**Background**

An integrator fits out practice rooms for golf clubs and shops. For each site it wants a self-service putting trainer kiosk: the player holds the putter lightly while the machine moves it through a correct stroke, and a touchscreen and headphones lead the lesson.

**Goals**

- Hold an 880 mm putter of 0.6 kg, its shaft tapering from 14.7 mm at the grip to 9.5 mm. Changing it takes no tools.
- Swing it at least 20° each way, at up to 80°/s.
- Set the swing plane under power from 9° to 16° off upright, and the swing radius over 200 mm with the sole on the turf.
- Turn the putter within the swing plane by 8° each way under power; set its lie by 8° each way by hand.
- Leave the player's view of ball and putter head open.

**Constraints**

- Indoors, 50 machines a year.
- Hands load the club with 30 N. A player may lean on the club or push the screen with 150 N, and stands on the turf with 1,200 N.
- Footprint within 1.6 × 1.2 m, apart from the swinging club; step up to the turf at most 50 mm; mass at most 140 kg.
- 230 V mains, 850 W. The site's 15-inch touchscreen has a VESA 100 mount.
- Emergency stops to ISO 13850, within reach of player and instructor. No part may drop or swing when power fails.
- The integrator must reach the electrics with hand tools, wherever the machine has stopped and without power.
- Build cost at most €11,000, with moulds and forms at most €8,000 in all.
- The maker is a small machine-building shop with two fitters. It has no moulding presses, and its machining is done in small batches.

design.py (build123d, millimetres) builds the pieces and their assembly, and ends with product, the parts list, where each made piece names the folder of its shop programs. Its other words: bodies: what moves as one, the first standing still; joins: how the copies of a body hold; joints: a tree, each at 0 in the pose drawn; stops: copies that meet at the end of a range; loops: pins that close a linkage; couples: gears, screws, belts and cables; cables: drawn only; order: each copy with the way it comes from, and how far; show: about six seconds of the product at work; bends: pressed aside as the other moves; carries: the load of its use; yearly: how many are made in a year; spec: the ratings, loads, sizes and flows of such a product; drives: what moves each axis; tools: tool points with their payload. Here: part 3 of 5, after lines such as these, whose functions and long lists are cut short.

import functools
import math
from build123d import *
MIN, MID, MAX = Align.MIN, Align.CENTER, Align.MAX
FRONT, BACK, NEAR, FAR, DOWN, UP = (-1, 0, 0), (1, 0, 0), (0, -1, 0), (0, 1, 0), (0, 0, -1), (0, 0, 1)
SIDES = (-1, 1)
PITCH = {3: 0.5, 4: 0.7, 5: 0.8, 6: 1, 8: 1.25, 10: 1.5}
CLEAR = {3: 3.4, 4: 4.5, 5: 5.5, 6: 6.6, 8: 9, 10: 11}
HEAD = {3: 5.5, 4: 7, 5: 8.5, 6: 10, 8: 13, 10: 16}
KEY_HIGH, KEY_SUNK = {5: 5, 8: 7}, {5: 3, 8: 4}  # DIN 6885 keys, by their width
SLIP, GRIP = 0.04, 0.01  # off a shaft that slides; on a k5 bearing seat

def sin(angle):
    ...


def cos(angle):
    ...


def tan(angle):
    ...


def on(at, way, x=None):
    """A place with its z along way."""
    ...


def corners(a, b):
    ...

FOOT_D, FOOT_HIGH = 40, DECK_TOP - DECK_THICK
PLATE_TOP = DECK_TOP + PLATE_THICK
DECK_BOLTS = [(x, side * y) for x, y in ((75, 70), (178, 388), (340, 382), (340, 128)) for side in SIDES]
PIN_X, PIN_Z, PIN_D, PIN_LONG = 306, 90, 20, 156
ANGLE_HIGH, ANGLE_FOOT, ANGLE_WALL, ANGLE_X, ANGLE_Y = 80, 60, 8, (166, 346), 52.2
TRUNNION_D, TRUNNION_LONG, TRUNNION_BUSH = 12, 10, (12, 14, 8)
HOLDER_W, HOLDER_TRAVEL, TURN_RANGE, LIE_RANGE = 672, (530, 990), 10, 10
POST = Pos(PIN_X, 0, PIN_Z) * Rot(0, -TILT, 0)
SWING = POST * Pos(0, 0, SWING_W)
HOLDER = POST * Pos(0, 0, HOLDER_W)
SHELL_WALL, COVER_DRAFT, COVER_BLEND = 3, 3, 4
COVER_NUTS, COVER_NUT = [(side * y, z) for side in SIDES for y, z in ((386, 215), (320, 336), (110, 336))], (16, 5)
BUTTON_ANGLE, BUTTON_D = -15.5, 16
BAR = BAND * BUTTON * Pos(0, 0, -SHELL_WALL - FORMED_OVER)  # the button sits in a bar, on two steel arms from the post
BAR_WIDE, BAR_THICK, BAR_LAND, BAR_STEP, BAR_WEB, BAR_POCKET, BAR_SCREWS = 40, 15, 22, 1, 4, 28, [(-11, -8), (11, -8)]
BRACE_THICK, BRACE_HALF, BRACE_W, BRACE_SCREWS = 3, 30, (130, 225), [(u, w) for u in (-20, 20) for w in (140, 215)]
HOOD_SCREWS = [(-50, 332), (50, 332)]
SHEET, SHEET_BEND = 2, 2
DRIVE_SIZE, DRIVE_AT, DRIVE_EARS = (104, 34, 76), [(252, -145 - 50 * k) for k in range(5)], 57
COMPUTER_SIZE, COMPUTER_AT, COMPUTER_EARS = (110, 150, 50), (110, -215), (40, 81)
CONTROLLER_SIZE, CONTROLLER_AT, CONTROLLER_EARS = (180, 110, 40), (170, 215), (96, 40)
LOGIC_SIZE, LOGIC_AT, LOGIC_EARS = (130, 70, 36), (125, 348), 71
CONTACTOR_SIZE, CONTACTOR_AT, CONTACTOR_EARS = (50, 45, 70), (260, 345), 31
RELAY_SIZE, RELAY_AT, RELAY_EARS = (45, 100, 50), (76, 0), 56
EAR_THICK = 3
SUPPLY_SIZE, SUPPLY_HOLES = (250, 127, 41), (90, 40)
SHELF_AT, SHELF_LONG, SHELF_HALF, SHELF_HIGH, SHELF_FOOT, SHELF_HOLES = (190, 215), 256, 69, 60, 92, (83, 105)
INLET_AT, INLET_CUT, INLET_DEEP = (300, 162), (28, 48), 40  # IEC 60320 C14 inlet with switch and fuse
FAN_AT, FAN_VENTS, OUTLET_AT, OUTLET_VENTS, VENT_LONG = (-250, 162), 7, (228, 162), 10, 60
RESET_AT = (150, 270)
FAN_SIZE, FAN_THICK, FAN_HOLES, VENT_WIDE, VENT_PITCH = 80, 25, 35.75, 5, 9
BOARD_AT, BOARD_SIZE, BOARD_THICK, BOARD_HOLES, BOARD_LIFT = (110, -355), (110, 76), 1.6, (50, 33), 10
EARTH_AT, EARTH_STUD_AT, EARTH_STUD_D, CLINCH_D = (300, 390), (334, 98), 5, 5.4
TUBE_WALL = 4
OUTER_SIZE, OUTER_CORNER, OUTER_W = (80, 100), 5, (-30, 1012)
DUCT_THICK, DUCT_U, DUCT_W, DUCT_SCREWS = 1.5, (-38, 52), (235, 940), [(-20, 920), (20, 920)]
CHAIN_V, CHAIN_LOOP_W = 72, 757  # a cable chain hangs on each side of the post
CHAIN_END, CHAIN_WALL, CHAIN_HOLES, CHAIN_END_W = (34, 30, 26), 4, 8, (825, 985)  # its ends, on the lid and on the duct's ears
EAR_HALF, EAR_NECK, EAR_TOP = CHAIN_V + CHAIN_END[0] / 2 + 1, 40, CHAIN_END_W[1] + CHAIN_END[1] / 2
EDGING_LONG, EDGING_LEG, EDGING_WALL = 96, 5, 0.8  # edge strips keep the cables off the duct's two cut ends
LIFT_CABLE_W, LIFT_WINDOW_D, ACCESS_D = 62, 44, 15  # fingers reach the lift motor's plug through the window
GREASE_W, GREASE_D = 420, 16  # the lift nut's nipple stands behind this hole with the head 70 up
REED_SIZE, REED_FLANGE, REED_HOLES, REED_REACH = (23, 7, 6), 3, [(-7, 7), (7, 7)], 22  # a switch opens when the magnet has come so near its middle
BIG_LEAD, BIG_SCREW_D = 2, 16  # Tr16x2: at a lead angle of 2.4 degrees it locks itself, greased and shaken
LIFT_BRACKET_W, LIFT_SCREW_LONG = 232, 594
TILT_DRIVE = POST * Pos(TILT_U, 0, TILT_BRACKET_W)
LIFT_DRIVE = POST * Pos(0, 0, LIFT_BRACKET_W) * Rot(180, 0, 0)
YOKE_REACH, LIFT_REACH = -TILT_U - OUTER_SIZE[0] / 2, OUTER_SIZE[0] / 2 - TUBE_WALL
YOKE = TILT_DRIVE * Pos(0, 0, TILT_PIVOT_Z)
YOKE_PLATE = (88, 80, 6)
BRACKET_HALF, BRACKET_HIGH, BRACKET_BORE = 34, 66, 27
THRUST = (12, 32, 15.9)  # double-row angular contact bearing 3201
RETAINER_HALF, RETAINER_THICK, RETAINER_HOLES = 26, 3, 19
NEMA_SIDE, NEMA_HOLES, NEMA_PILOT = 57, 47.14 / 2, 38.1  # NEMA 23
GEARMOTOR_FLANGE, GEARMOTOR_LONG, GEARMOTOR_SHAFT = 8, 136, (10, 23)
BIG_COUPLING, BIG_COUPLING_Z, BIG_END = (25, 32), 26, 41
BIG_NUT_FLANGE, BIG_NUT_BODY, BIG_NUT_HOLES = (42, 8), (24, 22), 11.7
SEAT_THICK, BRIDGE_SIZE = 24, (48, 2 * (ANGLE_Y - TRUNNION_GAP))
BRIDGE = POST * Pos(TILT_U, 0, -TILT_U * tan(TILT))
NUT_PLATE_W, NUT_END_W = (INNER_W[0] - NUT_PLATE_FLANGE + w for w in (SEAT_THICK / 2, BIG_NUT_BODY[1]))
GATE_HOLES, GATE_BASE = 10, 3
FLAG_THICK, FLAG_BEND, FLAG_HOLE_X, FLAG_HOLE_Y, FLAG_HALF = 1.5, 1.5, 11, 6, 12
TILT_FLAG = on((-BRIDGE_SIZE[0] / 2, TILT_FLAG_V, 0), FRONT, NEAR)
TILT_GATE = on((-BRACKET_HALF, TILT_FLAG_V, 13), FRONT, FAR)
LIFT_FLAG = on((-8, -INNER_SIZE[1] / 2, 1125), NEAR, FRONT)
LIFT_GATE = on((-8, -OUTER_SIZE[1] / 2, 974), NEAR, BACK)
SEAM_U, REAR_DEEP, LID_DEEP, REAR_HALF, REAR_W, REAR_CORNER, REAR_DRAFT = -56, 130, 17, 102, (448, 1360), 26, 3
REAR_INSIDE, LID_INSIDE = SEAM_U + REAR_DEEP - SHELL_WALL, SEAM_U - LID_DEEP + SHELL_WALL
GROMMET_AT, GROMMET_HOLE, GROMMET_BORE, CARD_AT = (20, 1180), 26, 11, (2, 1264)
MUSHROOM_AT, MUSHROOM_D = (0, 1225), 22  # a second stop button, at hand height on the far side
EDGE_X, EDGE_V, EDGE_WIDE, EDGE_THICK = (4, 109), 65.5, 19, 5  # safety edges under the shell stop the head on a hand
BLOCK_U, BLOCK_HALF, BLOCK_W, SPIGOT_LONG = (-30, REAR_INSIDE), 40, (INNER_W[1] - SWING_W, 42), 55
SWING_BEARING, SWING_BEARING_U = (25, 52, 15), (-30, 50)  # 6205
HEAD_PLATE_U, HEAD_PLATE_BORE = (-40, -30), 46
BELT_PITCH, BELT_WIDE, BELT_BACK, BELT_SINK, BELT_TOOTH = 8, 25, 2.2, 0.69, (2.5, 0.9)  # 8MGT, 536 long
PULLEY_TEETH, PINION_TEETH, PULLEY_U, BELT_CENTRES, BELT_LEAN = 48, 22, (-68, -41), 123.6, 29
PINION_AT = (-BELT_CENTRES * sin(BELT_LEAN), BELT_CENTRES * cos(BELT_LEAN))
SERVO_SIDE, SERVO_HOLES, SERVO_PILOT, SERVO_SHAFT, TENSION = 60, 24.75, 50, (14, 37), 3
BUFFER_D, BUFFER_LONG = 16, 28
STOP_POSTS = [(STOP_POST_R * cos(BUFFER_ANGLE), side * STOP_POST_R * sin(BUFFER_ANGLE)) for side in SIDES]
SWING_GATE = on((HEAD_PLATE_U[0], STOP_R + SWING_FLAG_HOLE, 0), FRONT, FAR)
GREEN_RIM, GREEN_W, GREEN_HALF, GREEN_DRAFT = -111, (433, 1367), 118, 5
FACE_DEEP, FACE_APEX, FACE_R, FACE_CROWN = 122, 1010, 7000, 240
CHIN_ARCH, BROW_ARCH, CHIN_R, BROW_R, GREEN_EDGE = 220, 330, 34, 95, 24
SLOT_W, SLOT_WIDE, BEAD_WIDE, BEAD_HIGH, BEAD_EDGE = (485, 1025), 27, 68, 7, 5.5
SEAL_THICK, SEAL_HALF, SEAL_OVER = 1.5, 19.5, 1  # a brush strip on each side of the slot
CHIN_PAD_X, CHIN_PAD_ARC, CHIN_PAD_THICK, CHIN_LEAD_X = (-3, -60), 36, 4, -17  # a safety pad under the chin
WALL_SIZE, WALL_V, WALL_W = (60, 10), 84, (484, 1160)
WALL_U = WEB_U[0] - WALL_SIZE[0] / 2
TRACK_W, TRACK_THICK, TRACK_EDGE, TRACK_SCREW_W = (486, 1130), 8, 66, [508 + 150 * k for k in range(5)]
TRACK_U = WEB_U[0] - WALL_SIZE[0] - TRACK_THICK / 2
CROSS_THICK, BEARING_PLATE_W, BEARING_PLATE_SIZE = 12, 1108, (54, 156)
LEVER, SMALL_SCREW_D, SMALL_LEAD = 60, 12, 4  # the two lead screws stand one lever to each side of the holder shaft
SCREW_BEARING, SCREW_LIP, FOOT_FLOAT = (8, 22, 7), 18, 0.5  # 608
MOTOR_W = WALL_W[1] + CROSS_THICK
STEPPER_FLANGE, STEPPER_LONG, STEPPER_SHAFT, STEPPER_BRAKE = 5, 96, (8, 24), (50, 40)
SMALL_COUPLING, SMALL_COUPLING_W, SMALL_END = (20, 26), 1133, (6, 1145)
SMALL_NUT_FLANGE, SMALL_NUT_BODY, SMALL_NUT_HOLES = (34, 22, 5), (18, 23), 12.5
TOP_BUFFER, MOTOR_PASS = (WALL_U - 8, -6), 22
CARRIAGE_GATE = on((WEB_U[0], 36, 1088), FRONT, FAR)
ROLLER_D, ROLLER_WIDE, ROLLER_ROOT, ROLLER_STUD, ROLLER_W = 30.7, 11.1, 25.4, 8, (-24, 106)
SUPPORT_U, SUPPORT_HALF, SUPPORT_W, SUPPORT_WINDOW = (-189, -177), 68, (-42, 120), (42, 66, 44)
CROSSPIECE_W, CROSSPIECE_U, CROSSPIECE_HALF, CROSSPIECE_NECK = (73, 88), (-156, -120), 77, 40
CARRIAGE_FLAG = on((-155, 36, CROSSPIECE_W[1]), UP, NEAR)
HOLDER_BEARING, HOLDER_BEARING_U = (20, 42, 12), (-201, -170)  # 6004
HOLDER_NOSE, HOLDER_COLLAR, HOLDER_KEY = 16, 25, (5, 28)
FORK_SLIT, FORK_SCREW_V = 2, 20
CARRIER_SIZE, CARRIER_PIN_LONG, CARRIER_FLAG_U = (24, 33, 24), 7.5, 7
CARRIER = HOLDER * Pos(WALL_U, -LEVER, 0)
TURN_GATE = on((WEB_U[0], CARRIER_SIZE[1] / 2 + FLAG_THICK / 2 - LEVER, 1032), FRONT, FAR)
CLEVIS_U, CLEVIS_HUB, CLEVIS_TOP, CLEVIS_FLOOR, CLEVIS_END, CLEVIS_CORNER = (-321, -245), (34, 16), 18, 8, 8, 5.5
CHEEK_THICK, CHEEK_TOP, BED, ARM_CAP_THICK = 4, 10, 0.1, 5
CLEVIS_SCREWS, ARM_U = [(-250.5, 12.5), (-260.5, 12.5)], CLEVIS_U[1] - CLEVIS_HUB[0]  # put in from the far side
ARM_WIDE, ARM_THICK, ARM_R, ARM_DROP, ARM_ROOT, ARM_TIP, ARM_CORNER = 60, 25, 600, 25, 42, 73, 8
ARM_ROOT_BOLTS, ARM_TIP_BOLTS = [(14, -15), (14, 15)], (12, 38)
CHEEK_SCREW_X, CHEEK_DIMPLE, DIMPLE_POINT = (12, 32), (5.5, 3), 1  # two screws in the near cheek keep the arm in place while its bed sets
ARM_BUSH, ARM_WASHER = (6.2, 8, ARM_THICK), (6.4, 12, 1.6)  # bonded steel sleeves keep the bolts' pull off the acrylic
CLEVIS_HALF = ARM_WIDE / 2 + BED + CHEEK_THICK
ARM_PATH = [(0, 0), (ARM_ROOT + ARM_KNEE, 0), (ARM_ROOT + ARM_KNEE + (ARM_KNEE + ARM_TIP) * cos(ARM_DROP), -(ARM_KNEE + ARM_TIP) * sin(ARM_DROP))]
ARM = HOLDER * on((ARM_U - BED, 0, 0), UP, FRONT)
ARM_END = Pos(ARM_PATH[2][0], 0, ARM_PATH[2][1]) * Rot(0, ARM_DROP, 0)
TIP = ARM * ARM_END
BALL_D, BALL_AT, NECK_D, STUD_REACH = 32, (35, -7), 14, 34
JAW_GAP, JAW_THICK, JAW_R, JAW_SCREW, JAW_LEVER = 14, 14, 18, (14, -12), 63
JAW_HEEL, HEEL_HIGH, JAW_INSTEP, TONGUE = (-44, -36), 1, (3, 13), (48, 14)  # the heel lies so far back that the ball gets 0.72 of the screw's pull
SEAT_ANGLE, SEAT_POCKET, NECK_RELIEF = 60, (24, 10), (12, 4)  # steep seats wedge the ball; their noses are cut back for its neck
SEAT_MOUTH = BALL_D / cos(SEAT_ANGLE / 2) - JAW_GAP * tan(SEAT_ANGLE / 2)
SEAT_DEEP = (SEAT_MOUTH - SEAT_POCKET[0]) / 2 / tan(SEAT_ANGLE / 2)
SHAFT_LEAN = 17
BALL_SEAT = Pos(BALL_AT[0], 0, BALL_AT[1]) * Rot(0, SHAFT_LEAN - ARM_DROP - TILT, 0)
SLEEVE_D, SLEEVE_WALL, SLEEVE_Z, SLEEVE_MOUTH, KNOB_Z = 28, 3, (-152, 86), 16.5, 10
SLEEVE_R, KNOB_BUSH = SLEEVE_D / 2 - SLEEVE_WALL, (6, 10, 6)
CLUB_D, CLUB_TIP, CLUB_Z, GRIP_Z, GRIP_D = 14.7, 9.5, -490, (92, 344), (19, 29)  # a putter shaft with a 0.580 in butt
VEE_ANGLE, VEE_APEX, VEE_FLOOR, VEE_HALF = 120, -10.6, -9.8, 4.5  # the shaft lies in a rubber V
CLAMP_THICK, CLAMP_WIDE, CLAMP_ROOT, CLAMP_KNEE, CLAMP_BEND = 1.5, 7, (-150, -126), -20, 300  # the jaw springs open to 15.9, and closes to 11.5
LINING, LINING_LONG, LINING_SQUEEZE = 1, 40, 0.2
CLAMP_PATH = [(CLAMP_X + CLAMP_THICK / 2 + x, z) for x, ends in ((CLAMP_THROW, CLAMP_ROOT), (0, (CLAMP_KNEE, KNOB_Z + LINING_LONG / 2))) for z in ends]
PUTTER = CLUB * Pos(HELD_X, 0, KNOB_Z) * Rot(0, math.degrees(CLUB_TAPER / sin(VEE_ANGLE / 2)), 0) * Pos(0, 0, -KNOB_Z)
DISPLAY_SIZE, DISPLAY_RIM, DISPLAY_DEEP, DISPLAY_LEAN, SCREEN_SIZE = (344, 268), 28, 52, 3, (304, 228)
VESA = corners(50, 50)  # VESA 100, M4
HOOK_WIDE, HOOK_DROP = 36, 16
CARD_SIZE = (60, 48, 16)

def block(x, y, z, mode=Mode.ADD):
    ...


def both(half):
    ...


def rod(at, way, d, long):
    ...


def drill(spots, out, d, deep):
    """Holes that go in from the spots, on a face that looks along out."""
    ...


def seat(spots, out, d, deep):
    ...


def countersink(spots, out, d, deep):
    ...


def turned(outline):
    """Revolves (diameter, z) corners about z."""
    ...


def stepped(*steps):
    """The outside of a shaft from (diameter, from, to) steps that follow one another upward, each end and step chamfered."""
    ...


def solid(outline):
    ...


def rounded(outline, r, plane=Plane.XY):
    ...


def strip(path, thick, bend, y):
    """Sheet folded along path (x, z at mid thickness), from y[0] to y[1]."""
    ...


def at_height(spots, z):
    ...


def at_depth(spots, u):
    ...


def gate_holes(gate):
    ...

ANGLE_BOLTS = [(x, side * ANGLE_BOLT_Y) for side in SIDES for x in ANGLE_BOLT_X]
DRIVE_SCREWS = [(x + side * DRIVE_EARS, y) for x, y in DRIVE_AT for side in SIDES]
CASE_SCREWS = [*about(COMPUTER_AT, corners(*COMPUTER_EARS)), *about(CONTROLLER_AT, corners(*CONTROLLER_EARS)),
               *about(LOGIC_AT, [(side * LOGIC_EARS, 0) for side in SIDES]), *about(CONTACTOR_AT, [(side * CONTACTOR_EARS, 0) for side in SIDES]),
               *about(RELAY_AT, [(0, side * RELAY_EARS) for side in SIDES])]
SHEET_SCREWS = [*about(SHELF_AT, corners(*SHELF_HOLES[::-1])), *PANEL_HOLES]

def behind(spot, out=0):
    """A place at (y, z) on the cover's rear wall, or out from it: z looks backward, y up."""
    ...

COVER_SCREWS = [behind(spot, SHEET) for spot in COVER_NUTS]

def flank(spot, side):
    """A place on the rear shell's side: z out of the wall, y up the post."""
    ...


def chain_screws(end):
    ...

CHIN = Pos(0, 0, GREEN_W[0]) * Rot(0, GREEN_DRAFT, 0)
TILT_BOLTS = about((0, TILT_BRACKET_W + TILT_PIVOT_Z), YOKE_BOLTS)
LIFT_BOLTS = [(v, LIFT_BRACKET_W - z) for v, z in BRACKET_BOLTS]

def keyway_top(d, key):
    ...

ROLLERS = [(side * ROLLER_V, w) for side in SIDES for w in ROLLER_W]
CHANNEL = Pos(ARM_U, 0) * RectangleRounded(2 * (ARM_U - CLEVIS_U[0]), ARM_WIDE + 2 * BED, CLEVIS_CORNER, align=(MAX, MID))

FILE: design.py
def make_clevis():
    """Keyed and clamped on the holder shaft, outside the green shell. The arm is bedded in epoxy between its cheeks, and bends over its front edge, far from the bolts."""
    (front, back), hub, end, under = CLEVIS_U, CLEVIS_HUB[1], ARM_U + CLEVIS_END, -ARM_THICK / 2
    edge = [(back, hub), (end, hub), (end, CLEVIS_HALF), (front, CLEVIS_HALF)]
    with BuildPart() as clevis:
        with BuildSketch(Plane.XY.offset(under - CLEVIS_FLOOR)) as plan:
            add(rounded(edge + [(u, -v) for u, v in edge[::-1]], 0))
            fillet(plan.vertices().filter_by_position(Axis.X, end - 1, end + 1), CLEVIS_CORNER)
        extrude(amount=CLEVIS_TOP - under + CLEVIS_FLOOR)
        block((front, ARM_U), both(CLEVIS_HALF), (CHEEK_TOP, CLEVIS_TOP), Mode.SUBTRACT)
        extrude(Pos(0, 0, under) * CHANNEL, amount=ARM_THICK, mode=Mode.SUBTRACT)
        drill([(ARM_U - BED - x, v, under) for x, v in ARM_ROOT_BOLTS], UP, 6, CLEVIS_FLOOR)
        seat([(back, 0, 0)], BACK, HOLDER_NOSE, CLEVIS_HUB[0])
        block((ARM_U, back), (-keyway_top(HOLDER_NOSE, HOLDER_KEY), 0), both(HOLDER_KEY[0] / 2), Mode.SUBTRACT)
        block((ARM_U, back), both(FORK_SLIT / 2), (0, CLEVIS_TOP), Mode.SUBTRACT)
        drill([(u, hub, w) for u, w in CLEVIS_SCREWS], FAR, CLEAR[5], hub)
        drill([(u, -hub, w) for u, w in CLEVIS_SCREWS], NEAR, 5, hub)
        drill([(ARM_U - BED - x, -CLEVIS_HALF, 0) for x in CHEEK_SCREW_X], NEAR, 5, CHEEK_THICK)
    return clevis.part


def make_arm_cap():
    """Spreads the root bolts' pull over the arm's end."""
    with BuildPart() as cap:
        with BuildSketch():
            with Locations((ARM_ROOT / 2, 0)):
                RectangleRounded(ARM_ROOT - 1, 2 * CLEVIS_HALF, 4)
            with Locations(*ARM_ROOT_BOLTS):
                Circle(CLEAR[6] / 2, mode=Mode.SUBTRACT)
        extrude(amount=ARM_CAP_THICK)
    return cap.part


def make_clear_arm():
    """Cast sheet, annealed after bending and drilling; a lean of 150 N on the club bends it with 9 MPa."""
    with BuildPart() as arm:
        strip(ARM_PATH, ARM_THICK, ARM_R, both(ARM_WIDE / 2))
        ends = [arm.faces().sort_by(Axis.X)[k] for k in (0, -1)]
        fillet([e for end in ends for e in end.edges() if abs(e.length - ARM_THICK) < 0.01], ARM_CORNER)
        with Locations(*(Pos(at) for at in ARM_ROOT_BOLTS), *(ARM_END * Pos(-x, 0, 0) for x in ARM_TIP_BOLTS)):
            Cylinder(ARM_BUSH[1] / 2 + 0.1, 2 * ARM_THICK, mode=Mode.SUBTRACT)
        drill([(x, ARM_WIDE / 2, 0) for x in CHEEK_SCREW_X], FAR, *CHEEK_DIMPLE)
        with Locations(*(on((x, ARM_WIDE / 2 - CHEEK_DIMPLE[1], 0), NEAR) for x in CHEEK_SCREW_X)):
            Cone(CHEEK_DIMPLE[0] / 2, 0, DIMPLE_POINT, align=(MID, MID, MIN), mode=Mode.SUBTRACT)
    return arm.part


def jaw_outline(y, tail, top):
    """A boot: round at the ball, with its tail under the arm."""
    (x, z), sole = BALL_AT, -ARM_THICK / 2 - TONGUE[1]
    toe = (x + JAW_R * sin(45), z - JAW_R * cos(45))
    with BuildSketch(Plane.XZ.offset(-y)) as outline:
        Polygon((x, z + JAW_R), (JAW_INSTEP[1], z + JAW_R), (JAW_INSTEP[0], top), (tail, top), (tail, sole), (toe[0] - toe[1] + sole, sole), toe, align=None)
        fillet([corner for corner in outline.vertices() if tail + 1 < corner.X < toe[0] - 1 and abs(corner.X - x) > 0.01], 4.5)
        with Locations(BALL_AT):
            Circle(JAW_R)
    return outline.sketch


def ball_seat(side):
    mouth, out, (nose, deep) = (BALL_AT[0], side * JAW_GAP / 2, BALL_AT[1]), (0, -side, 0), NECK_RELIEF
    drill([mouth], out, *SEAT_POCKET)
    with Locations(on(mouth, out)):
        Cone(SEAT_POCKET[0] / 2, SEAT_MOUTH / 2, SEAT_DEEP, align=(MID, MID, MAX), mode=Mode.SUBTRACT)
    with Locations(BALL_SEAT * Pos(nose, 0, 0)):
        Box(JAW_R, JAW_GAP + 2 * deep, 2 * BALL_D, align=(MIN, MID, MID), mode=Mode.SUBTRACT)


def make_socket():
    """A tongue under the arm's tip, a heel and the fixed jaw of the ball clamp; +y is the near side."""
    half, under = JAW_GAP / 2 + JAW_THICK, -ARM_THICK / 2
    with BuildPart() as socket:
        extrude(jaw_outline(-half, -TONGUE[0], under), amount=JAW_THICK, dir=FAR)
        block((-TONGUE[0], 0), (-half, JAW_GAP / 2 - HEEL_HIGH), (under - TONGUE[1], under))
        block(JAW_HEEL, (0, JAW_GAP / 2), (under - TONGUE[1], under))
        ball_seat(-1)
        drill([(JAW_SCREW[0], -half, JAW_SCREW[1])], NEAR, 8, JAW_THICK)
        drill([(-x, 0, under) for x in ARM_TIP_BOLTS], UP, 6, TONGUE[1])
    return socket.part


def make_socket_jaw():
    with BuildPart() as jaw:
        extrude(jaw_outline(JAW_GAP / 2, JAW_HEEL[0], -ARM_THICK / 2 - 0.5), amount=JAW_THICK, dir=FAR)
        ball_seat(1)
        drill([(JAW_SCREW[0], JAW_GAP / 2, JAW_SCREW[1])], NEAR, CLEAR[8], JAW_THICK)
    return jaw.part


STUD_END = STUD_REACH - SLEEVE_D / 2 + SLEEVE_WALL - 0.1


def make_ball_stud():
    """The ball is left as turned, and goes in dry."""
    with BuildPart() as stud:
        Sphere(BALL_D / 2)
        rod((0, 0, 0), UP, NECK_D - SLIP, STUD_END)
        block(both(BALL_D), both(BALL_D), (-BALL_D, 1 - BALL_D / 2), Mode.SUBTRACT)
    return stud.part


def make_sleeve():
    """Open along its far side, where the club goes in."""
    with BuildPart() as sleeve:
        rod((0, 0, SLEEVE_Z[0]), UP, SLEEVE_D, SLEEVE_Z[1] - SLEEVE_Z[0])
        drill([(0, 0, SLEEVE_Z[1])], UP, SLEEVE_D - 2 * SLEEVE_WALL, SLEEVE_Z[1] - SLEEVE_Z[0])
        block(both(SLEEVE_MOUTH / 2), (-SLEEVE_D, 0), SLEEVE_Z, Mode.SUBTRACT)
        drill([(-SLEEVE_D / 2, 0, 0)], FRONT, NECK_D, SLEEVE_D / 2)
        drill([(SLEEVE_D / 2, 0, KNOB_Z)], BACK, KNOB_BUSH[1] + 0.1, SLEEVE_D / 2)
    return sleeve.part


def make_sleeve_liner():
    """A V along the whole sleeve, which lines up a shaft of any size and taper."""
    edge = [(-SLEEVE_D, VEE_HALF), (VEE_APEX + VEE_HALF / tan(VEE_ANGLE / 2), VEE_HALF), (VEE_FLOOR, (VEE_FLOOR - VEE_APEX) * tan(VEE_ANGLE / 2))]
    with BuildPart() as liner:
        with BuildSketch(Plane.XY.offset(SLEEVE_Z[0])):
            Circle(SLEEVE_R - 0.05)
            add(rounded(edge + [(x, -y) for x, y in edge[::-1]], 0), mode=Mode.INTERSECT)
        extrude(amount=SLEEVE_Z[1] - SLEEVE_Z[0])
    return liner.part


def make_clamp_jaw():
    """A straight leaf spring, welded in at its foot."""
    with BuildPart() as jaw:
        strip(CLAMP_PATH, CLAMP_THICK, CLAMP_BEND, both(CLAMP_WIDE / 2))
    return jaw.part


def make_jaw_lining():
    with BuildPart() as lining:
        block((-LINING, 0), both(CLAMP_WIDE / 2), both(LINING_LONG / 2))
    return lining.part


# Bought parts

KEY_FLATS = {3: 2, 4: 2.5, 5: 3, 6: 4, 8: 5, 10: 6}
BUTTON_HEAD = {3: 5.7, 4: 7.6, 5: 9.5, 6: 10.5}
STUB = 16


def hex_socket(z, d, deep):
    with BuildSketch(Plane.XY.offset(z)) as socket:
        RegularPolygon(KEY_FLATS[d] / 2, 6, major_radius=False)
    extrude(socket.sketch, amount=-deep, mode=Mode.SUBTRACT)


def shank(d, long):
    return [(0, -long), (d - PITCH[d], -long), (d, PITCH[d] / 2 - long)]


@functools.cache
def cap_screw(d, long):
    with BuildPart() as screw:
        turned([*shank(d, long), (d, 0), (HEAD[d], 0), (HEAD[d], 0.9 * d), (HEAD[d] - 0.2 * d, d), (0, d)])
        hex_socket(d, d, 0.55 * d)
    return screw.part


@functools.cache
def button_screw(d, long):
    wide, high = BUTTON_HEAD[d], 0.55 * d
    with BuildPart() as screw:
        with BuildSketch(Plane.XZ):
            with BuildLine():
                Polyline((0.2 * wide, high), (0, high), *((x / 2, z) for x, z in shank(d, long)), (d / 2, 0), (wide / 2, 0), (wide / 2, 0.15 * high))
                RadiusArc((wide / 2, 0.15 * high), (0.2 * wide, high), -0.6 * wide)
            make_face()
        revolve(axis=Axis.Z)
        hex_socket(high, d, 0.3 * d)
    return screw.part


@functools.cache
def flush_screw(d, long):
    with BuildPart() as screw:
        turned([*shank(d, long), (d, -0.62 * d), (2.24 * d, 0), (0, 0)])
        hex_socket(0, d, 0.4 * d)
    return screw.part


def set_screw(d, long):
    with BuildPart() as screw:
        turned([*shank(d, long), (d, 0), (0, 0)])
        hex_socket(0, d - 1, 0.4 * d)
    return screw.part


def shoulder_screw():
    with BuildPart() as screw:
        turned([*shank(10, 16), (10, 0), (TRUNNION_D - SLIP, 0), (TRUNNION_D - SLIP, TRUNNION_LONG), *stepped((18, TRUNNION_LONG, TRUNNION_LONG + 9)), (0, TRUNNION_LONG + 9)])
        hex_socket(TRUNNION_LONG + 9, 10, 5)
    return screw.part


@functools.cache
def nut(d, flats, high):
    with BuildPart() as piece:
        with BuildSketch():
            RegularPolygon(flats / 2, 6, major_radius=False)
            Circle(d / 2, mode=Mode.SUBTRACT)
        extrude(amount=high)
    return piece.part


@functools.cache
def ring(bore, outside, high):
    with BuildPart() as piece:
        turned([(bore, 0), (outside, 0), (outside, high), (bore, high)])
    return piece.part


@functools.cache
def peg(*steps):
    with BuildPart() as piece:
        turned(solid(stepped(*steps)))
    return piece.part


@functools.cache
def standoff(d, flats, long):
    """Male at the bottom, female on top."""
    with BuildPart() as piece:
        add(nut(d, flats, long))
        rod((0, 0, -2 * d), UP, d, long - d / 2)
    return piece.part


@functools.cache
def clinch_nut():
    with BuildPart() as piece:
        turned([(4, -0.9), (CLINCH_D, -0.9), (CLINCH_D, 0), (7.9, 0), (7.9, 2), (4, 2)])
    return piece.part


@functools.cache
def collar(bore, outside, high):
    with BuildPart() as piece:
        add(ring(bore, outside, high))
        drill([(outside / 2, 0, high / 2)], BACK, 6, 2)
    return piece.part


def inner_ring(size):
    bore, outside, wide = size
    return ring(bore, bore + 0.32 * (outside - bore), wide)


@functools.cache
def outer_ring(size):
    bore, outside, wide = size
    inside, seal = bore + 0.32 * (outside - bore) + 0.1, outside - 0.22 * (outside - bore)
    with BuildPart() as piece:
        turned([(inside, 0.3), (seal, 0.3), (seal, 0), (outside, 0), (outside, wide), (seal, wide), (seal, wide - 0.3), (inside, wide - 0.3)])
    return piece.part


def parallel_key(d, key):
    """Lies in the seat toward +x of a shaft of diameter d."""
    wide, long = key
    with BuildPart() as piece:
        with BuildSketch(Plane.YZ.offset(d / 2 - KEY_SUNK[wide])):
            SlotOverall(long, wide, rotation=90)
        extrude(amount=KEY_HIGH[wide])
    return piece.part


@functools.cache
def coupling(size, low_bore, high_bore):
    outside, long = size
    with BuildPart() as piece:
        turned([(low_bore, 0), *stepped((outside, 0, 0.4 * long), (outside - 3, 0.4 * long, 0.6 * long), (outside, 0.6 * long, long)), (high_bore, long), (high_bore, long / 2), (low_bore, long / 2)])
    return piece.part


def big_screw(long):
    return peg((BIG_SCREW_D, -long, 0), (THRUST[0], 0, BIG_COUPLING_Z - 1), (GEARMOTOR_SHAFT[0], BIG_COUPLING_Z - 1, BIG_END))

@functools.cache
def big_nut():
    with BuildPart() as piece:
        turned(solid(stepped((BIG_NUT_BODY[0], -BIG_NUT_BODY[1], 0), (BIG_NUT_FLANGE[0], 0, BIG_NUT_FLANGE[1]))))
        with Locations(on((0, 1 - BIG_NUT_FLANGE[0] / 2, BIG_NUT_FLANGE[1] / 2), NEAR)):
            add(peg((7, 0, 4), (4.5, 4, 8), (6.5, 8, 12)))  # grease nipple
        drill([(0, 0, BIG_NUT_FLANGE[1])], UP, BIG_SCREW_D + 0.1, BIG_NUT_FLANGE[1] + BIG_NUT_BODY[1])
        drill(at_height(corners(BIG_NUT_HOLES, BIG_NUT_HOLES), 0), DOWN, 4, BIG_NUT_FLANGE[1])
    return piece.part


TOP_BEARING_W, FOOT_BEARING_W = BEARING_PLATE_W + CROSS_THICK - SCREW_BEARING[2], WALL_W[0] - SCREW_BEARING[2]


def small_screw():
    journal = SCREW_BEARING[0]
    return peg((journal + GRIP / 2, FOOT_BEARING_W, WALL_W[0] + 2), (SMALL_SCREW_D, WALL_W[0] + 2, TOP_BEARING_W), (journal, TOP_BEARING_W, SMALL_COUPLING_W - 3), (SMALL_END[0], SMALL_COUPLING_W - 3, SMALL_END[1]))


@functools.cache
def small_nut():
    long, wide, thick = SMALL_NUT_FLANGE
    with BuildPart() as piece:
        with BuildSketch():
            Circle(long / 2)
            Rectangle(wide, long, mode=Mode.INTERSECT)
        extrude(amount=-thick)
        rod((0, 0, 0), UP, *SMALL_NUT_BODY)
        drill([(0, 0, -thick)], DOWN, SMALL_SCREW_D + 0.1, thick + SMALL_NUT_BODY[1])
        drill([(0, v, 0) for v in both(SMALL_NUT_HOLES)], UP, CLEAR[4], thick)
    return piece.part


def motor_flange(side, thick, holes, hole_d, pilot):
    with BuildSketch() as plan:
        RectangleRounded(side, side, 4)
        with Locations(*corners(holes, holes)):
            Circle(hole_d / 2, mode=Mode.SUBTRACT)
    extrude(plan.sketch, amount=thick)
    rod((0, 0, 0), DOWN, pilot, 1.6)


@functools.cache
def motor_shaft(size):
    return peg((size[0], -size[1], STUB))


SOCKET_Z, SOCKET_OUT = LIFT_BRACKET_W - BRACKET_HIGH - LIFT_CABLE_W, 36


@functools.cache
def gearmotor():
    """Planetary gear, motor and encoder cap, with a keyed socket toward +y."""
    with BuildPart() as case:
        motor_flange(NEMA_SIDE, GEARMOTOR_FLANGE, NEMA_HOLES, CLEAR[5], NEMA_PILOT)
        turned(solid(stepped((52, GEARMOTOR_FLANGE, 48), (56, 48, 116), (50, 116, GEARMOTOR_LONG))))
        block(both(8), (20, SOCKET_OUT), (SOCKET_Z - 10, SOCKET_Z + 10))
        drill([(0, 0, -2)], DOWN, GEARMOTOR_SHAFT[0] + 0.1, STUB + 2.1)
    return case.part


@functools.cache
def stepper():
    with BuildPart() as case:
        motor_flange(NEMA_SIDE, STEPPER_FLANGE, NEMA_HOLES, CLEAR[4], NEMA_PILOT)
        with BuildSketch(Plane.XY.offset(STEPPER_FLANGE)):
            Rectangle(NEMA_SIDE, NEMA_SIDE)
            with Locations(*corners(NEMA_SIDE / 2, NEMA_SIDE / 2)):
                RectangleRounded(21, 21, 5, mode=Mode.SUBTRACT)
        extrude(amount=STEPPER_LONG - STEPPER_FLANGE)
        chamfer(case.faces().sort_by(Axis.Z)[-1].edges(), 1.5)
        rod((0, 0, STEPPER_LONG), UP, *STEPPER_BRAKE)
        block(both(9), (NEMA_SIDE / 2, NEMA_SIDE / 2 + 12), (STEPPER_LONG - 24, STEPPER_LONG - 4))
        drill([(0, 0, -2)], DOWN, STEPPER_SHAFT[0] + 0.1, STUB + 2.1)
    return case.part


SERVO_NECK, SERVO_LONG, SERVO_KEY = 30, 150, (5, 22)


def servo():
    """A right-angle gearhead with its motor and brake toward +x, and a keyed socket under the motor's end."""
    half, axis = SERVO_SIDE / 2, SERVO_NECK + SERVO_SIDE / 2
    with BuildPart() as case:
        motor_flange(SERVO_SIDE, 14, SERVO_HOLES, 5, SERVO_PILOT)
        rod((0, 0, 14), UP, SERVO_SIDE - 2, SERVO_NECK - 14)
        with BuildSketch(Plane.YZ.offset(-half)), Locations((0, axis)):
            RectangleRounded(SERVO_SIDE, SERVO_SIDE, 7)
        extrude(amount=SERVO_SIDE + SERVO_LONG - 2 * half)
        drill([(SERVO_LONG - half, 0, axis)], BACK, 40, 1)
        rod((SERVO_LONG - half, 0, axis), BACK, 54, half)
        block((SERVO_LONG - half - 2, SERVO_LONG - 8), (-half - 8, -24), (axis - 9, axis + 9))
        drill([(0, 0, -2)], DOWN, SERVO_SHAFT[0] + 0.1, STUB + 2.1)
    return case.part


def servo_shaft():
    with BuildPart() as shaft:
        add(motor_shaft(SERVO_SHAFT))
        with Locations((0, 0, 2 + SERVO_KEY[1] / 2 - SERVO_SHAFT[1])):
            add(parallel_key(SERVO_SHAFT[0], SERVO_KEY))
    return shaft.part


def tip_radius(teeth):
    return teeth * BELT_PITCH / math.tau - BELT_SINK


PINION_SCREW = on((-SERVO_SHAFT[0] / 2 - 4, 0, sum(PULLEY_U) / 2), FRONT)


def pulley(teeth, bore, key):
    with BuildPart() as wheel:
        with BuildSketch(Plane.XY.offset(PULLEY_U[0])):
            Circle(tip_radius(teeth))
            with PolarLocations(tip_radius(teeth) - BELT_TOOTH[1], teeth):
                Circle(BELT_TOOTH[0], mode=Mode.SUBTRACT)
        extrude(amount=PULLEY_U[1] - PULLEY_U[0])
        seat([(0, 0, PULLEY_U[1])], UP, bore, PULLEY_U[1] - PULLEY_U[0])
        block((0, keyway_top(bore, key)), both(key[0] / 2), PULLEY_U, Mode.SUBTRACT)
        if teeth == PINION_TEETH:
            with Locations((0, 0, PULLEY_U[0]), (0, 0, PULLEY_U[1] - 0.8)):
                add(ring(2 * tip_radius(teeth) - 8, 2 * tip_radius(teeth) + 6, 0.8))
            drill([(-tip_radius(teeth), 0, sum(PULLEY_U) / 2)], FRONT, 4, tip_radius(teeth))
    return wheel.part


def belt():
    lean = math.degrees(math.asin((tip_radius(PULLEY_TEETH) - tip_radius(PINION_TEETH)) / BELT_CENTRES))
    with BuildPart() as piece:
        with BuildSketch(Plane.XY.offset((sum(PULLEY_U) - BELT_WIDE) / 2)):
            for out, mode in ((BELT_BACK, Mode.ADD), (0.02, Mode.SUBTRACT)):
                big, small = (tip_radius(teeth) + out for teeth in (PULLEY_TEETH, PINION_TEETH))
                ways = [Vector(1, 0).rotate(Axis.Z, BELT_LEAN + angle) for angle in (lean, 90, 180 - lean, 270)]
                wheel, pinion = [way * big for way in ways], [Vector(PINION_AT) + way * small for way in ways]
                with BuildLine():
                    Line(wheel[0], pinion[0])
                    ThreePointArc(*pinion[:3])
                    Line(pinion[2], wheel[2])
                    ThreePointArc(wheel[2], wheel[3], wheel[0])
                make_face(mode=mode)
        extrude(amount=BELT_WIDE)
    return piece.part


@functools.cache
def track():
    """An aluminium profile with a hardened 90 degree race toward -y."""
    half, heel = TRACK_THICK / 2, WALL_SIZE[1] / 2 + 2
    apex = TRACK_EDGE - WALL_V
    with BuildPart() as piece:
        extrude(rounded([(0, apex), (half, apex + half), (half, heel), (-half, heel), (-half, apex + half)], 0, Plane.XY.offset(TRACK_W[0])), amount=TRACK_W[1] - TRACK_W[0])
        countersink([(-half, 0, w) for w in TRACK_SCREW_W], FRONT, 5, TRACK_THICK)
    return piece.part


ROLLER_HUB, ROLLER_NUT = 14, (8, 13, 6.8)


@functools.cache
def roller_wheel():
    half, flank = ROLLER_WIDE / 2, (ROLLER_D - ROLLER_ROOT) / 2
    with BuildPart() as wheel:
        turned([(ROLLER_HUB + 0.1, -half), (ROLLER_D, -half), (ROLLER_D, -flank), (ROLLER_ROOT, 0), (ROLLER_D, flank), (ROLLER_D, half), (ROLLER_HUB + 0.1, half)])
    return wheel.part


@functools.cache
def roller_stud():
    # the two on the near side are eccentric, and are turned until the carriage has no play
    face = SUPPORT_U[1] - TRACK_U
    with BuildPart() as stud:
        turned(solid(stepped((ROLLER_STUD, SUPPORT_U[0] - TRACK_U - 8, face), (ROLLER_HUB, face, ROLLER_WIDE / 2))))
        hex_socket(ROLLER_WIDE / 2, 8, 4)
    return stud.part


def buffer():
    return peg((5, -8, 0), (BUFFER_D, 0, BUFFER_LONG))


@functools.cache
def gate():
    with BuildPart() as piece:
        block(both(GATE_HOLES + 3), both(4), (0, GATE_BASE))
        block(both(6.5), both(4), (GATE_BASE, 14))
        block(both(2.5), both(4), (5, 14), Mode.SUBTRACT)
        drill(gate_holes(Pos(0, 0, GATE_BASE)), UP, CLEAR[3], GATE_BASE)
    return piece.part


def reed_switch():
    """Its flange lies toward +y, and its lead leaves toward -x."""
    long, wide, high = REED_SIZE
    with BuildPart() as piece:
        block(both(long / 2), both(wide / 2), (0, high))
        block(both(long / 2), (wide / 2, 1.5 * wide), (0, REED_FLANGE))
        drill(at_height(REED_HOLES, REED_FLANGE), UP, CLEAR[3], REED_FLANGE)
    return piece.part


def safety_edge():
    with BuildPart() as edge:
        block(EDGE_X, both(EDGE_WIDE / 2), (-EDGE_THICK, 0))
        fillet(edge.faces().sort_by(Axis.Z)[0].edges(), EDGE_THICK / 2)
    return edge.part


def chin_pad():
    """As it lies, bent round the green shell's chin."""
    outline = [tuple((CHIN * Pos(x, 0, z)).position)[::2] for x, z in zip(CHIN_PAD_X + CHIN_PAD_X[::-1], (0, 0, -CHIN_PAD_THICK, -CHIN_PAD_THICK))]
    arch = Axis((0, 0, GREEN_W[0] + CHIN_ARCH), BACK)
    with BuildPart() as pad:
        revolve(rounded(outline, 1, Plane.XZ).rotate(arch, -CHIN_PAD_ARC / 2), arch, CHIN_PAD_ARC)
    return pad.part


def stop_button():
    with BuildPart() as piece:
        turned(solid(stepped((14, -36, -12), (BUTTON_D, -12, 0), (20, 0, 4), (15, 4, 14), (30, 14, 24))))
        fillet(piece.faces().sort_by(Axis.Z)[-1].edges(), 1)
    return piece.part


def reset_button():
    with BuildPart() as piece:
        turned(solid(stepped((14, -36, -12), (BUTTON_D, -12, 0), (20, 0, 2), (15, 2, 9))))
        fillet(piece.faces().sort_by(Axis.Z)[-1].edges(), 1)
    return piece.part


def mushroom():
    with BuildPart() as piece:
        turned(solid(stepped((21, -44, -14), (MUSHROOM_D, -14, 0), (30, 0, 6), (20, 6, 18), (40, 18, 30))))
        fillet(piece.faces().sort_by(Axis.Z)[-1].edges(), 1)
    return piece.part


def chain_end():
    """Screwed down by its z = 0 face; the cables run through it along y."""
    wide, long, high = CHAIN_END
    with BuildPart() as piece:
        block(both(wide / 2), both(long / 2), (0, high))
        block(both(wide / 2 - CHAIN_WALL), both(long / 2), (CHAIN_WALL, high - CHAIN_WALL), Mode.SUBTRACT)
        drill([(x, 0, 0) for x in both(CHAIN_HOLES)], DOWN, 4, CHAIN_WALL)
    return piece.part


def edge_strip():
    """A U profile along y; the sheet's edge lies at z = 0, and the legs point to -z."""
    with BuildPart() as piece:
        block(both(DUCT_THICK / 2 + EDGING_WALL), both(EDGING_LONG / 2), (-EDGING_LEG, 2 * EDGING_WALL))
        fillet(piece.edges().filter_by(Axis.Y).group_by(Axis.Z)[-1], 1.5 * EDGING_WALL)
        block(both(DUCT_THICK / 2), both(EDGING_LONG / 2), (-EDGING_LEG, 0), Mode.SUBTRACT)
    return piece.part


def bonding_nut():
    plate, high = COVER_NUT
    with BuildPart() as piece:
        turned([(4, 0), (plate, 0), (plate, 1.2), (7, 1.2), (7, high), (4, high)])
    return piece.part


def blanking_plug():
    grip = -DUCT_THICK - TUBE_WALL
    with BuildPart() as piece:
        turned(solid([(GREASE_D - 1.5, grip - 3), (GREASE_D + 0.8, grip), (GREASE_D, grip), (GREASE_D, 0), (GREASE_D + 4, 0), (GREASE_D + 3, 1.5)]))
    return piece.part


SOCKET_HIGH = 6


def cased(size, ears, sockets, slots=0):
    """A box on a flange with screw holes, keyed sockets on its top, and cooling slots in its sides."""
    long, wide, high = size
    with BuildPart() as case:
        Box(*size, align=(MID, MID, MIN))
        fillet(case.edges().filter_by(Axis.Z), 2)
        for k in range(slots):
            for side in SIDES:
                block(both(0.35 * long), (side * wide / 2, side * (wide / 2 - 1)), (10 + 6 * k, 13 + 6 * k), Mode.SUBTRACT)
        if ears:
            block(both(max(x for x, y in ears) + 6), both(max(y for x, y in ears) + 6), (0, EAR_THICK))
            drill(at_height(ears, EAR_THICK), UP, CLEAR[4], EAR_THICK)
        for x, y in sockets:
            block((x - 7, x + 7), (y - 7, y + 7), (high, high + SOCKET_HIGH))
    return case.part


DRIVE_SOCKETS = [(15 * k, 0) for k in range(-3, 4)]  # power in, power on, motor, bus in, bus on, safety in, safety on
LIMIT_SOCKET = (34, 12.5)
RELAY_SOCKETS = [(11, 36), (11, 12), (11, -12), (11, -36), (-11, -36), (-11, -12), (-11, 12)]  # supply, contactor, drives, head stop, board, band stop, reset
COMPUTER_SOCKETS = [(-35, y) for y in (-50, -25, 0, 25, 50)] + [(35, 50)]
CONTROLLER_SOCKETS = [-24, -8, 8, 24]
SUPPLY_SOCKETS, LOGIC_SOCKETS, CONTACTOR_SOCKETS = [(110, 30), (60, 45)], [(50, 15), (-45, -20), (-20, -20), (5, -20), (30, -20)], [(15, 0), (-15, -12), (-15, 12)]


@functools.cache
def servo_drive():
    with BuildPart() as case:
        add(cased(DRIVE_SIZE, [(x, 0) for x in both(DRIVE_EARS)], DRIVE_SOCKETS, 10))
        with Locations((*LIMIT_SOCKET, DRIVE_SIZE[2])):
            Box(14, 7, SOCKET_HIGH, align=(MID, MID, MIN))
    return case.part


def controller():
    with BuildPart() as case:
        add(cased(CONTROLLER_SIZE, corners(*CONTROLLER_EARS), [], 4))
        for y in CONTROLLER_SOCKETS:
            block((-CONTROLLER_SIZE[0] / 2 - SOCKET_HIGH, 0), (y - 7, y + 7), (18, 32))
    return case.part


def power_supply():
    with BuildPart() as case:
        add(cased(SUPPLY_SIZE, [], SUPPLY_SOCKETS, 4))
        drill([(-60, 0, SUPPLY_SIZE[2])], UP, 58, 2)
        drill(at_height(corners(*SUPPLY_HOLES), 0), DOWN, 4, 6)
    return case.part


def mains_inlet():
    wide, high = INLET_CUT
    with BuildPart() as inlet:
        with BuildSketch():
            RectangleRounded(wide, high, 1.5)
        extrude(amount=-INLET_DEEP)  # with a boot over its terminals
        block(both(wide / 2 + 2), both(high / 2 + 2), (0, 2))
        block(both(12), (-21, -3), (-14, 2), Mode.SUBTRACT)
        block(both(10), (9, 21), (2, 3))
        for side in SIDES:  # spring catches
            extrude(rounded([(side * wide / 2, -SHEET), (side * (wide / 2 + 0.6), -SHEET), (side * wide / 2, -12)], 0, Plane.XZ), amount=6, both=True)
    return inlet.part


def fan():
    with BuildPart() as piece:
        with BuildSketch():
            RectangleRounded(FAN_SIZE, FAN_SIZE, 4)
            Circle(FAN_SIZE / 2 - 2, mode=Mode.SUBTRACT)
            Circle(16)
            with PolarLocations(FAN_SIZE / 4 + 6, 7):
                Rectangle(FAN_SIZE / 2 - 14, 1.5)
            with Locations(*corners(FAN_HOLES, FAN_HOLES)):
                Circle(2, mode=Mode.SUBTRACT)
        extrude(amount=FAN_THICK)
    return piece.part


def display_case():
    wide, high = DISPLAY_SIZE
    with BuildPart() as case:
        with BuildSketch(Plane.YZ):
            RectangleRounded(wide, high, 9)
        extrude(amount=DISPLAY_RIM)
        fillet(case.faces().sort_by(Axis.X)[0].edges(), 4)
        with BuildSketch(Plane.YZ.offset(DISPLAY_RIM)):
            RectangleRounded(0.7 * wide, 0.75 * high, 30)
        extrude(amount=DISPLAY_DEEP - DISPLAY_RIM, taper=40)
        with BuildSketch(Plane.YZ.offset(4)):
            Rectangle(*SCREEN_SIZE)
        extrude(amount=-4, taper=-30, mode=Mode.SUBTRACT)
        block((4, 7), both(SCREEN_SIZE[0] / 2 + 1.5), both(SCREEN_SIZE[1] / 2 + 1.5), Mode.SUBTRACT)
        for k in range(5):  # menu keys under the rim
            block((9, 17), (-30 - 20 * k, -42 - 20 * k), (-high / 2 - 1.5, 1 - high / 2))
        drill(at_depth(VESA, DISPLAY_DEEP), BACK, 4, 9)
    return case.part


def display_glass():
    with BuildPart() as glass:
        block((4, 7), both(SCREEN_SIZE[0] / 2), both(SCREEN_SIZE[1] / 2))
    return glass.part


PHONES_R, PHONES_BAND, CUP_D, CUP_THICK, CUP_AT, CUP_LEAN = 70, (18, 8), 72, 34, (34, -153), 28
PHONES_PAD = (2, 100)


def headphones():
    """Hangs by its headband, which closes until the cushions meet."""
    (wide, thick), lift = PHONES_BAND, PHONES_R - math.sqrt(PHONES_R**2 - (HOOK_WIDE / 2) ** 2)
    centre = lift - PHONES_R
    with BuildPart() as phones:
        with BuildSketch(Plane.YZ), Locations((0, centre)):
            Circle(PHONES_R + thick + PHONES_PAD[0])
            Rectangle(PHONES_PAD[1], 3 * PHONES_R, mode=Mode.INTERSECT)
            Circle(PHONES_R + thick)
            Circle(PHONES_R, mode=Mode.SUBTRACT)
            Rectangle(3 * PHONES_R, 2 * PHONES_R, align=(MID, MAX), mode=Mode.SUBTRACT)
        extrude(amount=wide / 2, both=True)
        for side in SIDES:
            cup = on((0, side * CUP_AT[0], CUP_AT[1]), (0, side * cos(CUP_LEAN), -sin(CUP_LEAN)), BACK)
            heel = (cup * Pos(0, 0, CUP_THICK / 2)).position
            with BuildSketch(Plane.YZ):
                knee = (PHONES_R - 5, centre - 46)
                add(rounded([(side * y, z) for y, z in ((PHONES_R, centre), (PHONES_R + thick, centre), (knee[0] + thick, knee[1]), (abs(heel.Y) + 3, heel.Z - 10), (abs(heel.Y) - 9, heel.Z - 6), knee)], 0))
            extrude(amount=wide / 2, both=True)
            with BuildPart(mode=Mode.PRIVATE) as shell:
                Cylinder(CUP_D / 2, CUP_THICK)
                fillet(shell.edges().sort_by(Axis.Z)[-1], 16)
                fillet(shell.edges().sort_by(Axis.Z)[0], 8)
                drill([(0, 0, -CUP_THICK / 2)], DOWN, CUP_D / 2, 8)
            with Locations(cup):
                add(shell.part)
    return phones.part


def cards():
    wide, high, thick = CARD_SIZE
    with BuildPart() as pack:
        block((0, thick / 2), both(wide / 2), (0, high))
        block((thick / 2, thick), both(wide / 2), (0, 0.7 * high))
    return pack.part


def card_reader():
    with BuildPart() as reader:
        with BuildSketch():
            RectangleRounded(32, 100, 6)
        extrude(amount=30)
        fillet(reader.faces().sort_by(Axis.Z)[-1].edges(), 4)
        block(both(1), both(50), (8, 30), Mode.SUBTRACT)
    return reader.part


def slot_seal(side):
    """Follows the inside of the bead; its bristles part round the holder shaft."""
    inside = FACE_R + BEAD_HIGH - SHELL_WALL
    with BuildPart() as seal:
        with BuildSketch(Plane.XZ):
            with Locations((FACE_R - FACE_DEEP, FACE_APEX)):
                Circle(inside)
                Circle(inside - SEAL_THICK, mode=Mode.SUBTRACT)
            with Locations((0, sum(SLOT_W) / 2)):
                Rectangle(400, SLOT_W[1] - SLOT_W[0] + 2 * SEAL_OVER, mode=Mode.INTERSECT)
        extrude(amount=SEAL_HALF, both=True)
        with BuildSketch(Plane.YZ), Locations((0, sum(SLOT_W) / 2)):
            SlotOverall(SLOT_W[1] - SLOT_W[0] + 2 * SEAL_OVER, 2 * SEAL_HALF, rotation=90)
            with Locations((side * 0.1, 0)):
                Rectangle(50, 600, align=(MIN if side > 0 else MAX, MID), mode=Mode.INTERSECT)
            with Locations((0, HOLDER_W - sum(SLOT_W) / 2)):
                Circle(HOLDER_BEARING[0] / 2, mode=Mode.SUBTRACT)
        extrude(amount=-2 * FACE_DEEP, mode=Mode.INTERSECT)
    return seal.part


def grommet(hole, bore, wall):
    with BuildPart() as piece:
        lip, back = hole + 4, -wall
        turned([(bore, back - 2), (hole - 1, back - 2), (hole + 1.6, back), (hole, back), (hole, 0), (lip, 0), (lip, 1.5), (bore, 1.5)])
    return piece.part


KNOB = (20, 8, 14)


def thumb_screw():
    outside, high, long = KNOB
    with BuildPart() as screw:
        turned(solid(stepped((6, -long, 0), (outside, 0, high))))
        with PolarLocations(outside / 2 + 1, 12):
            Cylinder(1.6, high, align=(MID, MID, MIN), mode=Mode.SUBTRACT)
    return screw.part


JAW_SCREW_LONG, JAW_LEVER_SET = 40, 170


def clamping_lever():
    """Its handle, toward +x, lifts off a serration and is set to lie beside the arm; the cup under it holds a thrust bearing."""
    with BuildPart() as lever:
        turned(solid(stepped((8, -JAW_SCREW_LONG, 0), (24, 0, 9), (13.5, 9, 14), (17.5, 14, 31))))
        with BuildSketch(Plane.XY.offset(24)), Locations((JAW_LEVER / 2, 0)):
            SlotOverall(JAW_LEVER, 10)
        extrude(amount=6)
    return lever.part


def club_shaft():
    with BuildPart() as shaft:
        turned(solid([(CLUB_TIP, CLUB_Z - 8), (CLUB_TIP, CLUB_Z + 20), (CLUB_D, GRIP_Z[0]), (CLUB_D, GRIP_Z[1] - 6)]))
    return shaft.part


def club_grip():
    with BuildPart() as grip:
        turned([(CLUB_D, GRIP_Z[0]), (GRIP_D[0] - 2, GRIP_Z[0]), (GRIP_D[0] + 3, GRIP_Z[0] + 40), (GRIP_D[1], GRIP_Z[1] - 3), (GRIP_D[1] - 6, GRIP_Z[1]), (0, GRIP_Z[1]), (0, GRIP_Z[1] - 6), (CLUB_D, GRIP_Z[1] - 6)])
    return grip.part


CLUB_HEAD = PUTTER * Pos(0, 0, CLUB_Z) * Rot(0, -SHAFT_LEAN, 0)
CLUB_HEAD_OUTLINE = [(36, -14), (26, -1), (6, 5), (-84, 12), (-94, 4), (-92, -14), (-60, -18), (20, -19)]


def club_head():
    """A cavity-back blade, from its hosel; x points to the heel and +y to its back."""
    with BuildPart() as head:
        extrude(rounded(CLUB_HEAD_OUTLINE, 4, Plane.XZ.offset(9)), amount=26, dir=FAR)
        fillet(head.faces().sort_by(Axis.Y)[-1].edges(), 3)
        with BuildSketch(Plane.XZ.offset(-17)), Locations((-42, -4)):
            RectangleRounded(66, 15, 4, rotation=-3)
        extrude(amount=16, mode=Mode.SUBTRACT)
        with Locations(Rot(0, SHAFT_LEAN, 0) * Pos(0, 0, -8)):
            Cylinder(CLUB_TIP / 2, 28, align=(MID, MID, MIN), mode=Mode.SUBTRACT)
    return head.part


# Where the pieces lie

O = (0, 0, 0)
WORLD = Pos()
AXIAL, KEY_NEAR = on(O, BACK, FAR), on(O, BACK, NEAR)  # for turned pieces, whose z is u
PLATE, PIN = Pos(0, 0, PLATE_TOP), on((PIN_X, 0, PIN_Z), FAR, BACK)
SHELF = PLATE * Pos(SHELF_AT)
SUPPLY = SHELF * Pos(0, 0, SHELF_HIGH)
COMPUTER, CONTROLLER, LOGIC, CONTACTOR, RELAY = (PLATE * Pos(at) for at in (COMPUTER_AT, CONTROLLER_AT, LOGIC_AT, CONTACTOR_AT, RELAY_AT))
DRIVES = [PLATE * Pos(at) for at in DRIVE_AT]
BOARD = PLATE * Pos(*BOARD_AT, BOARD_LIFT)
INLET, RESET = (behind(spot, SHEET) for spot in (INLET_AT, RESET_AT))
EARTH_STUD = behind(EARTH_STUD_AT, SHEET) * on(O, DOWN, FAR)
EARTHS = [PLATE * Pos(EARTH_AT), EARTH_STUD * Pos(0, 0, SHEET)]
FAN = behind(FAN_AT) * on(O, DOWN, BACK)
MUSHROOM = POST * flank(MUSHROOM_AT, 1)
CHAIN_ENDS = [POST * on((u, v, w), out, FAR) for u, w, out in zip((LID_INSIDE, DUCT_U[1]), CHAIN_END_W, (BACK, FRONT)) for v in both(CHAIN_V)]
EDGE_STRIPS = [POST * on((DUCT_U[1] + DUCT_THICK / 2, 0, w), out, BACK) for w, out in ((DUCT_W[0], DOWN), (EAR_TOP, UP))]
BIG_DRIVES = [TILT_DRIVE, LIFT_DRIVE]
GEARMOTORS = [TILT_DRIVE * Pos(0, 0, BRACKET_HIGH) * Rot(0, 0, 180), LIFT_DRIVE * Pos(0, 0, BRACKET_HIGH)]
NUT_SEATS = [BRIDGE, POST * Pos(0, 0, NUT_PLATE_W) * Rot(180, 0, 0)]
SERVO = SWING * on((BLOCK_U[0], *PINION_AT), BACK, FAR)
PINION = SWING * on((0, *PINION_AT), BACK, FAR)
WALLS = POST * Pos(WALL_U, 0, 0)
SMALL_SCREWS = [WALLS * Pos(0, v, 0) for v in (LEVER, -LEVER)]  # carriage, turn
STEPPERS = [place * Pos(0, 0, MOTOR_W) * Rot(0, 0, turn) for place, turn in zip(SMALL_SCREWS, (180, 0))]
SMALL_NUTS = [HOLDER * Pos(WALL_U, LEVER, CROSSPIECE_W[0]), CARRIER * Pos(0, 0, -CARRIER_SIZE[2] / 2)]
SCREW_BEARINGS = [place * Pos(0, 0, w) for w in (TOP_BEARING_W, FOOT_BEARING_W) for place in SMALL_SCREWS]
SWING_BEARINGS = [SWING * AXIAL * Pos(0, 0, u) for u in SWING_BEARING_U]
HOLDER_BEARINGS = [HOLDER * AXIAL * Pos(0, 0, u) for u in HOLDER_BEARING_U]
ROLLER_PLACES = [HOLDER * on((TRACK_U, v, w), BACK) for v, w in ROLLERS]
GATES = [TILT_DRIVE * TILT_GATE, POST * LIFT_GATE, SWING * SWING_GATE, POST * CARRIAGE_GATE, POST * TURN_GATE]
FLAGS = [BRIDGE * TILT_FLAG, HOLDER * CARRIAGE_FLAG, POST * LIFT_FLAG]
TURN_FLAG = CARRIER * on((0, CARRIER_SIZE[1] / 2 + FLAG_THICK, 0), NEAR, BACK)
SWING_STOPS = [SWING * on(spot, FRONT) for spot in at_depth(STOP_POSTS, HEAD_PLATE_U[0])]
BUFFERS = [POST * on((*TOP_BUFFER, BEARING_PLATE_W), DOWN), WALLS * Pos(0, 0, WALL_W[0])]
CARD_HOLDER = POST * flank(CARD_AT, -1) * on(O, FAR, UP)
STANDOFF_LONG, BAND_SPACER_LONG, HUB_WASHER = HEAD_PLATE_U[0] - LID_INSIDE, 8, (10.5, 35, 6)
WASHER_M6, WASHER_M10, COLLAR_SIZE, EARTH_LUG, EARTH_WASHER = (6.4, 12, 1.6), (10.5, 20, 2), (PIN_D, 32, 14), (5.3, 10, 1), (5.3, 10, 0.6)
ARM_HOLES = [*(ARM * Pos(at) for at in ARM_ROOT_BOLTS), *(TIP * Pos(-x, 0, 0) for x in ARM_TIP_BOLTS)]
ARM_WASHERS = [place * Pos(0, 0, ARM_THICK / 2 + ARM_CAP_THICK * (k < len(ARM_ROOT_BOLTS))) for k, place in enumerate(ARM_HOLES)]
JACK_SCREW_LONG = 30


def facing(frame, spots, out):
    return [frame * on(spot, out) for spot in spots]


def each(places, spots, out):
    return [place for frame in places for place in facing(frame, spots, out)]


def sideways(frame, spots, half):
    """Places on both sides, for spots (x, z)."""
    return [frame * on((x, side * half, z), (0, side, 0)) for side in SIDES for x, z in spots]


TRUNNIONS = sideways(BRIDGE, [(0, 0)], BRIDGE_SIZE[1] / 2) + sideways(YOKE, [(0, 0)], BRACKET_HALF)

# Every screw and nut in the drives, the head and the pendulum goes in with medium thread lock, whether its name says so or not;
# those that hold ABS or acrylic have a nylon patch instead, as the liquid crazes these
ISO = {cap_screw: "ISO4762", button_screw: "ISO7380", flush_screw: "ISO10642", set_screw: "ISO4026"}
SCREWS = {
    "Deck bolt": (flush_screw, 10, 35, facing(WORLD, at_height(DECK_BOLTS, FOOT_HIGH), DOWN)),
    "Angle bolt": (cap_screw, 10, 20, facing(PLATE, at_height(ANGLE_BOLTS, ANGLE_WALL + WASHER_M10[2]), UP)),
    "Case screw, thread lock": (cap_screw, 4, 12, facing(PLATE, at_height(DRIVE_SCREWS + CASE_SCREWS, EAR_THICK), UP)),
    "Sheet screw, thread lock": (cap_screw, 4, 10, facing(PLATE, at_height(SHEET_SCREWS, SHEET), UP)),
    "Supply screw, thread lock": (cap_screw, 4, 6, facing(SUPPLY, at_height(corners(*SUPPLY_HOLES), -SHEET), DOWN)),
    "Board screw": (button_screw, 3, 6, facing(BOARD, at_height(corners(*BOARD_HOLES), BOARD_THICK), UP)),
    "Earth screw": (cap_screw, 5, 10, facing(PLATE, [(*EARTH_AT, EARTH_LUG[2] + EARTH_WASHER[2])], UP)),
    "Fan screw, thread lock": (button_screw, 4, 12, facing(FAN, at_height(corners(FAN_HOLES, FAN_HOLES), -SHEET), DOWN)),
    "Cover screw": (button_screw, 4, 10, COVER_SCREWS),
    "Hood screw": (button_screw, 4, 8, [behind(spot, SHEET + SHELL_WALL) for spot in HOOD_SCREWS]),
    "Lid chain screw": (button_screw, 4, 8, facing(POST, at_depth(chain_screws(0), SEAM_U - LID_DEEP), FRONT)),
    "Ear chain screw, thread lock": (button_screw, 4, 6, facing(POST, at_depth(chain_screws(1), DUCT_U[1] + DUCT_THICK), BACK)),
    "Retainer screw, thread lock": (cap_screw, 4, 10, each(BIG_DRIVES, at_height(corners(RETAINER_HOLES, RETAINER_HOLES), -RETAINER_THICK), DOWN)),
    "Gearmotor screw": (cap_screw, 5, 16, each(GEARMOTORS, at_height(corners(NEMA_HOLES, NEMA_HOLES), GEARMOTOR_FLANGE), UP)),
    "Big nut screw": (cap_screw, 4, 30, each(NUT_SEATS, at_height(corners(BIG_NUT_HOLES, BIG_NUT_HOLES), -SEAT_THICK / 2), DOWN)),
    "Bracket bolt, thread lock": (cap_screw, 6, 16, facing(POST, at_depth(LIFT_BOLTS, OUTER_SIZE[0] / 2), BACK)),

    "Yoke bolt, thread lock": (flush_screw, 6, 20, facing(POST, at_depth(TILT_BOLTS, YOKE_PLATE[2] - LIFT_REACH), BACK)),
    "Button arm screw, thread lock": (button_screw, 5, 8, sideways(POST, BRACE_SCREWS, OUTER_SIZE[1] / 2 + BRACE_THICK)),
    "Button bar screw, thread lock": (button_screw, 5, 12, sideways(BAR, BAR_SCREWS, OUTER_SIZE[1] / 2 + BRACE_THICK)),
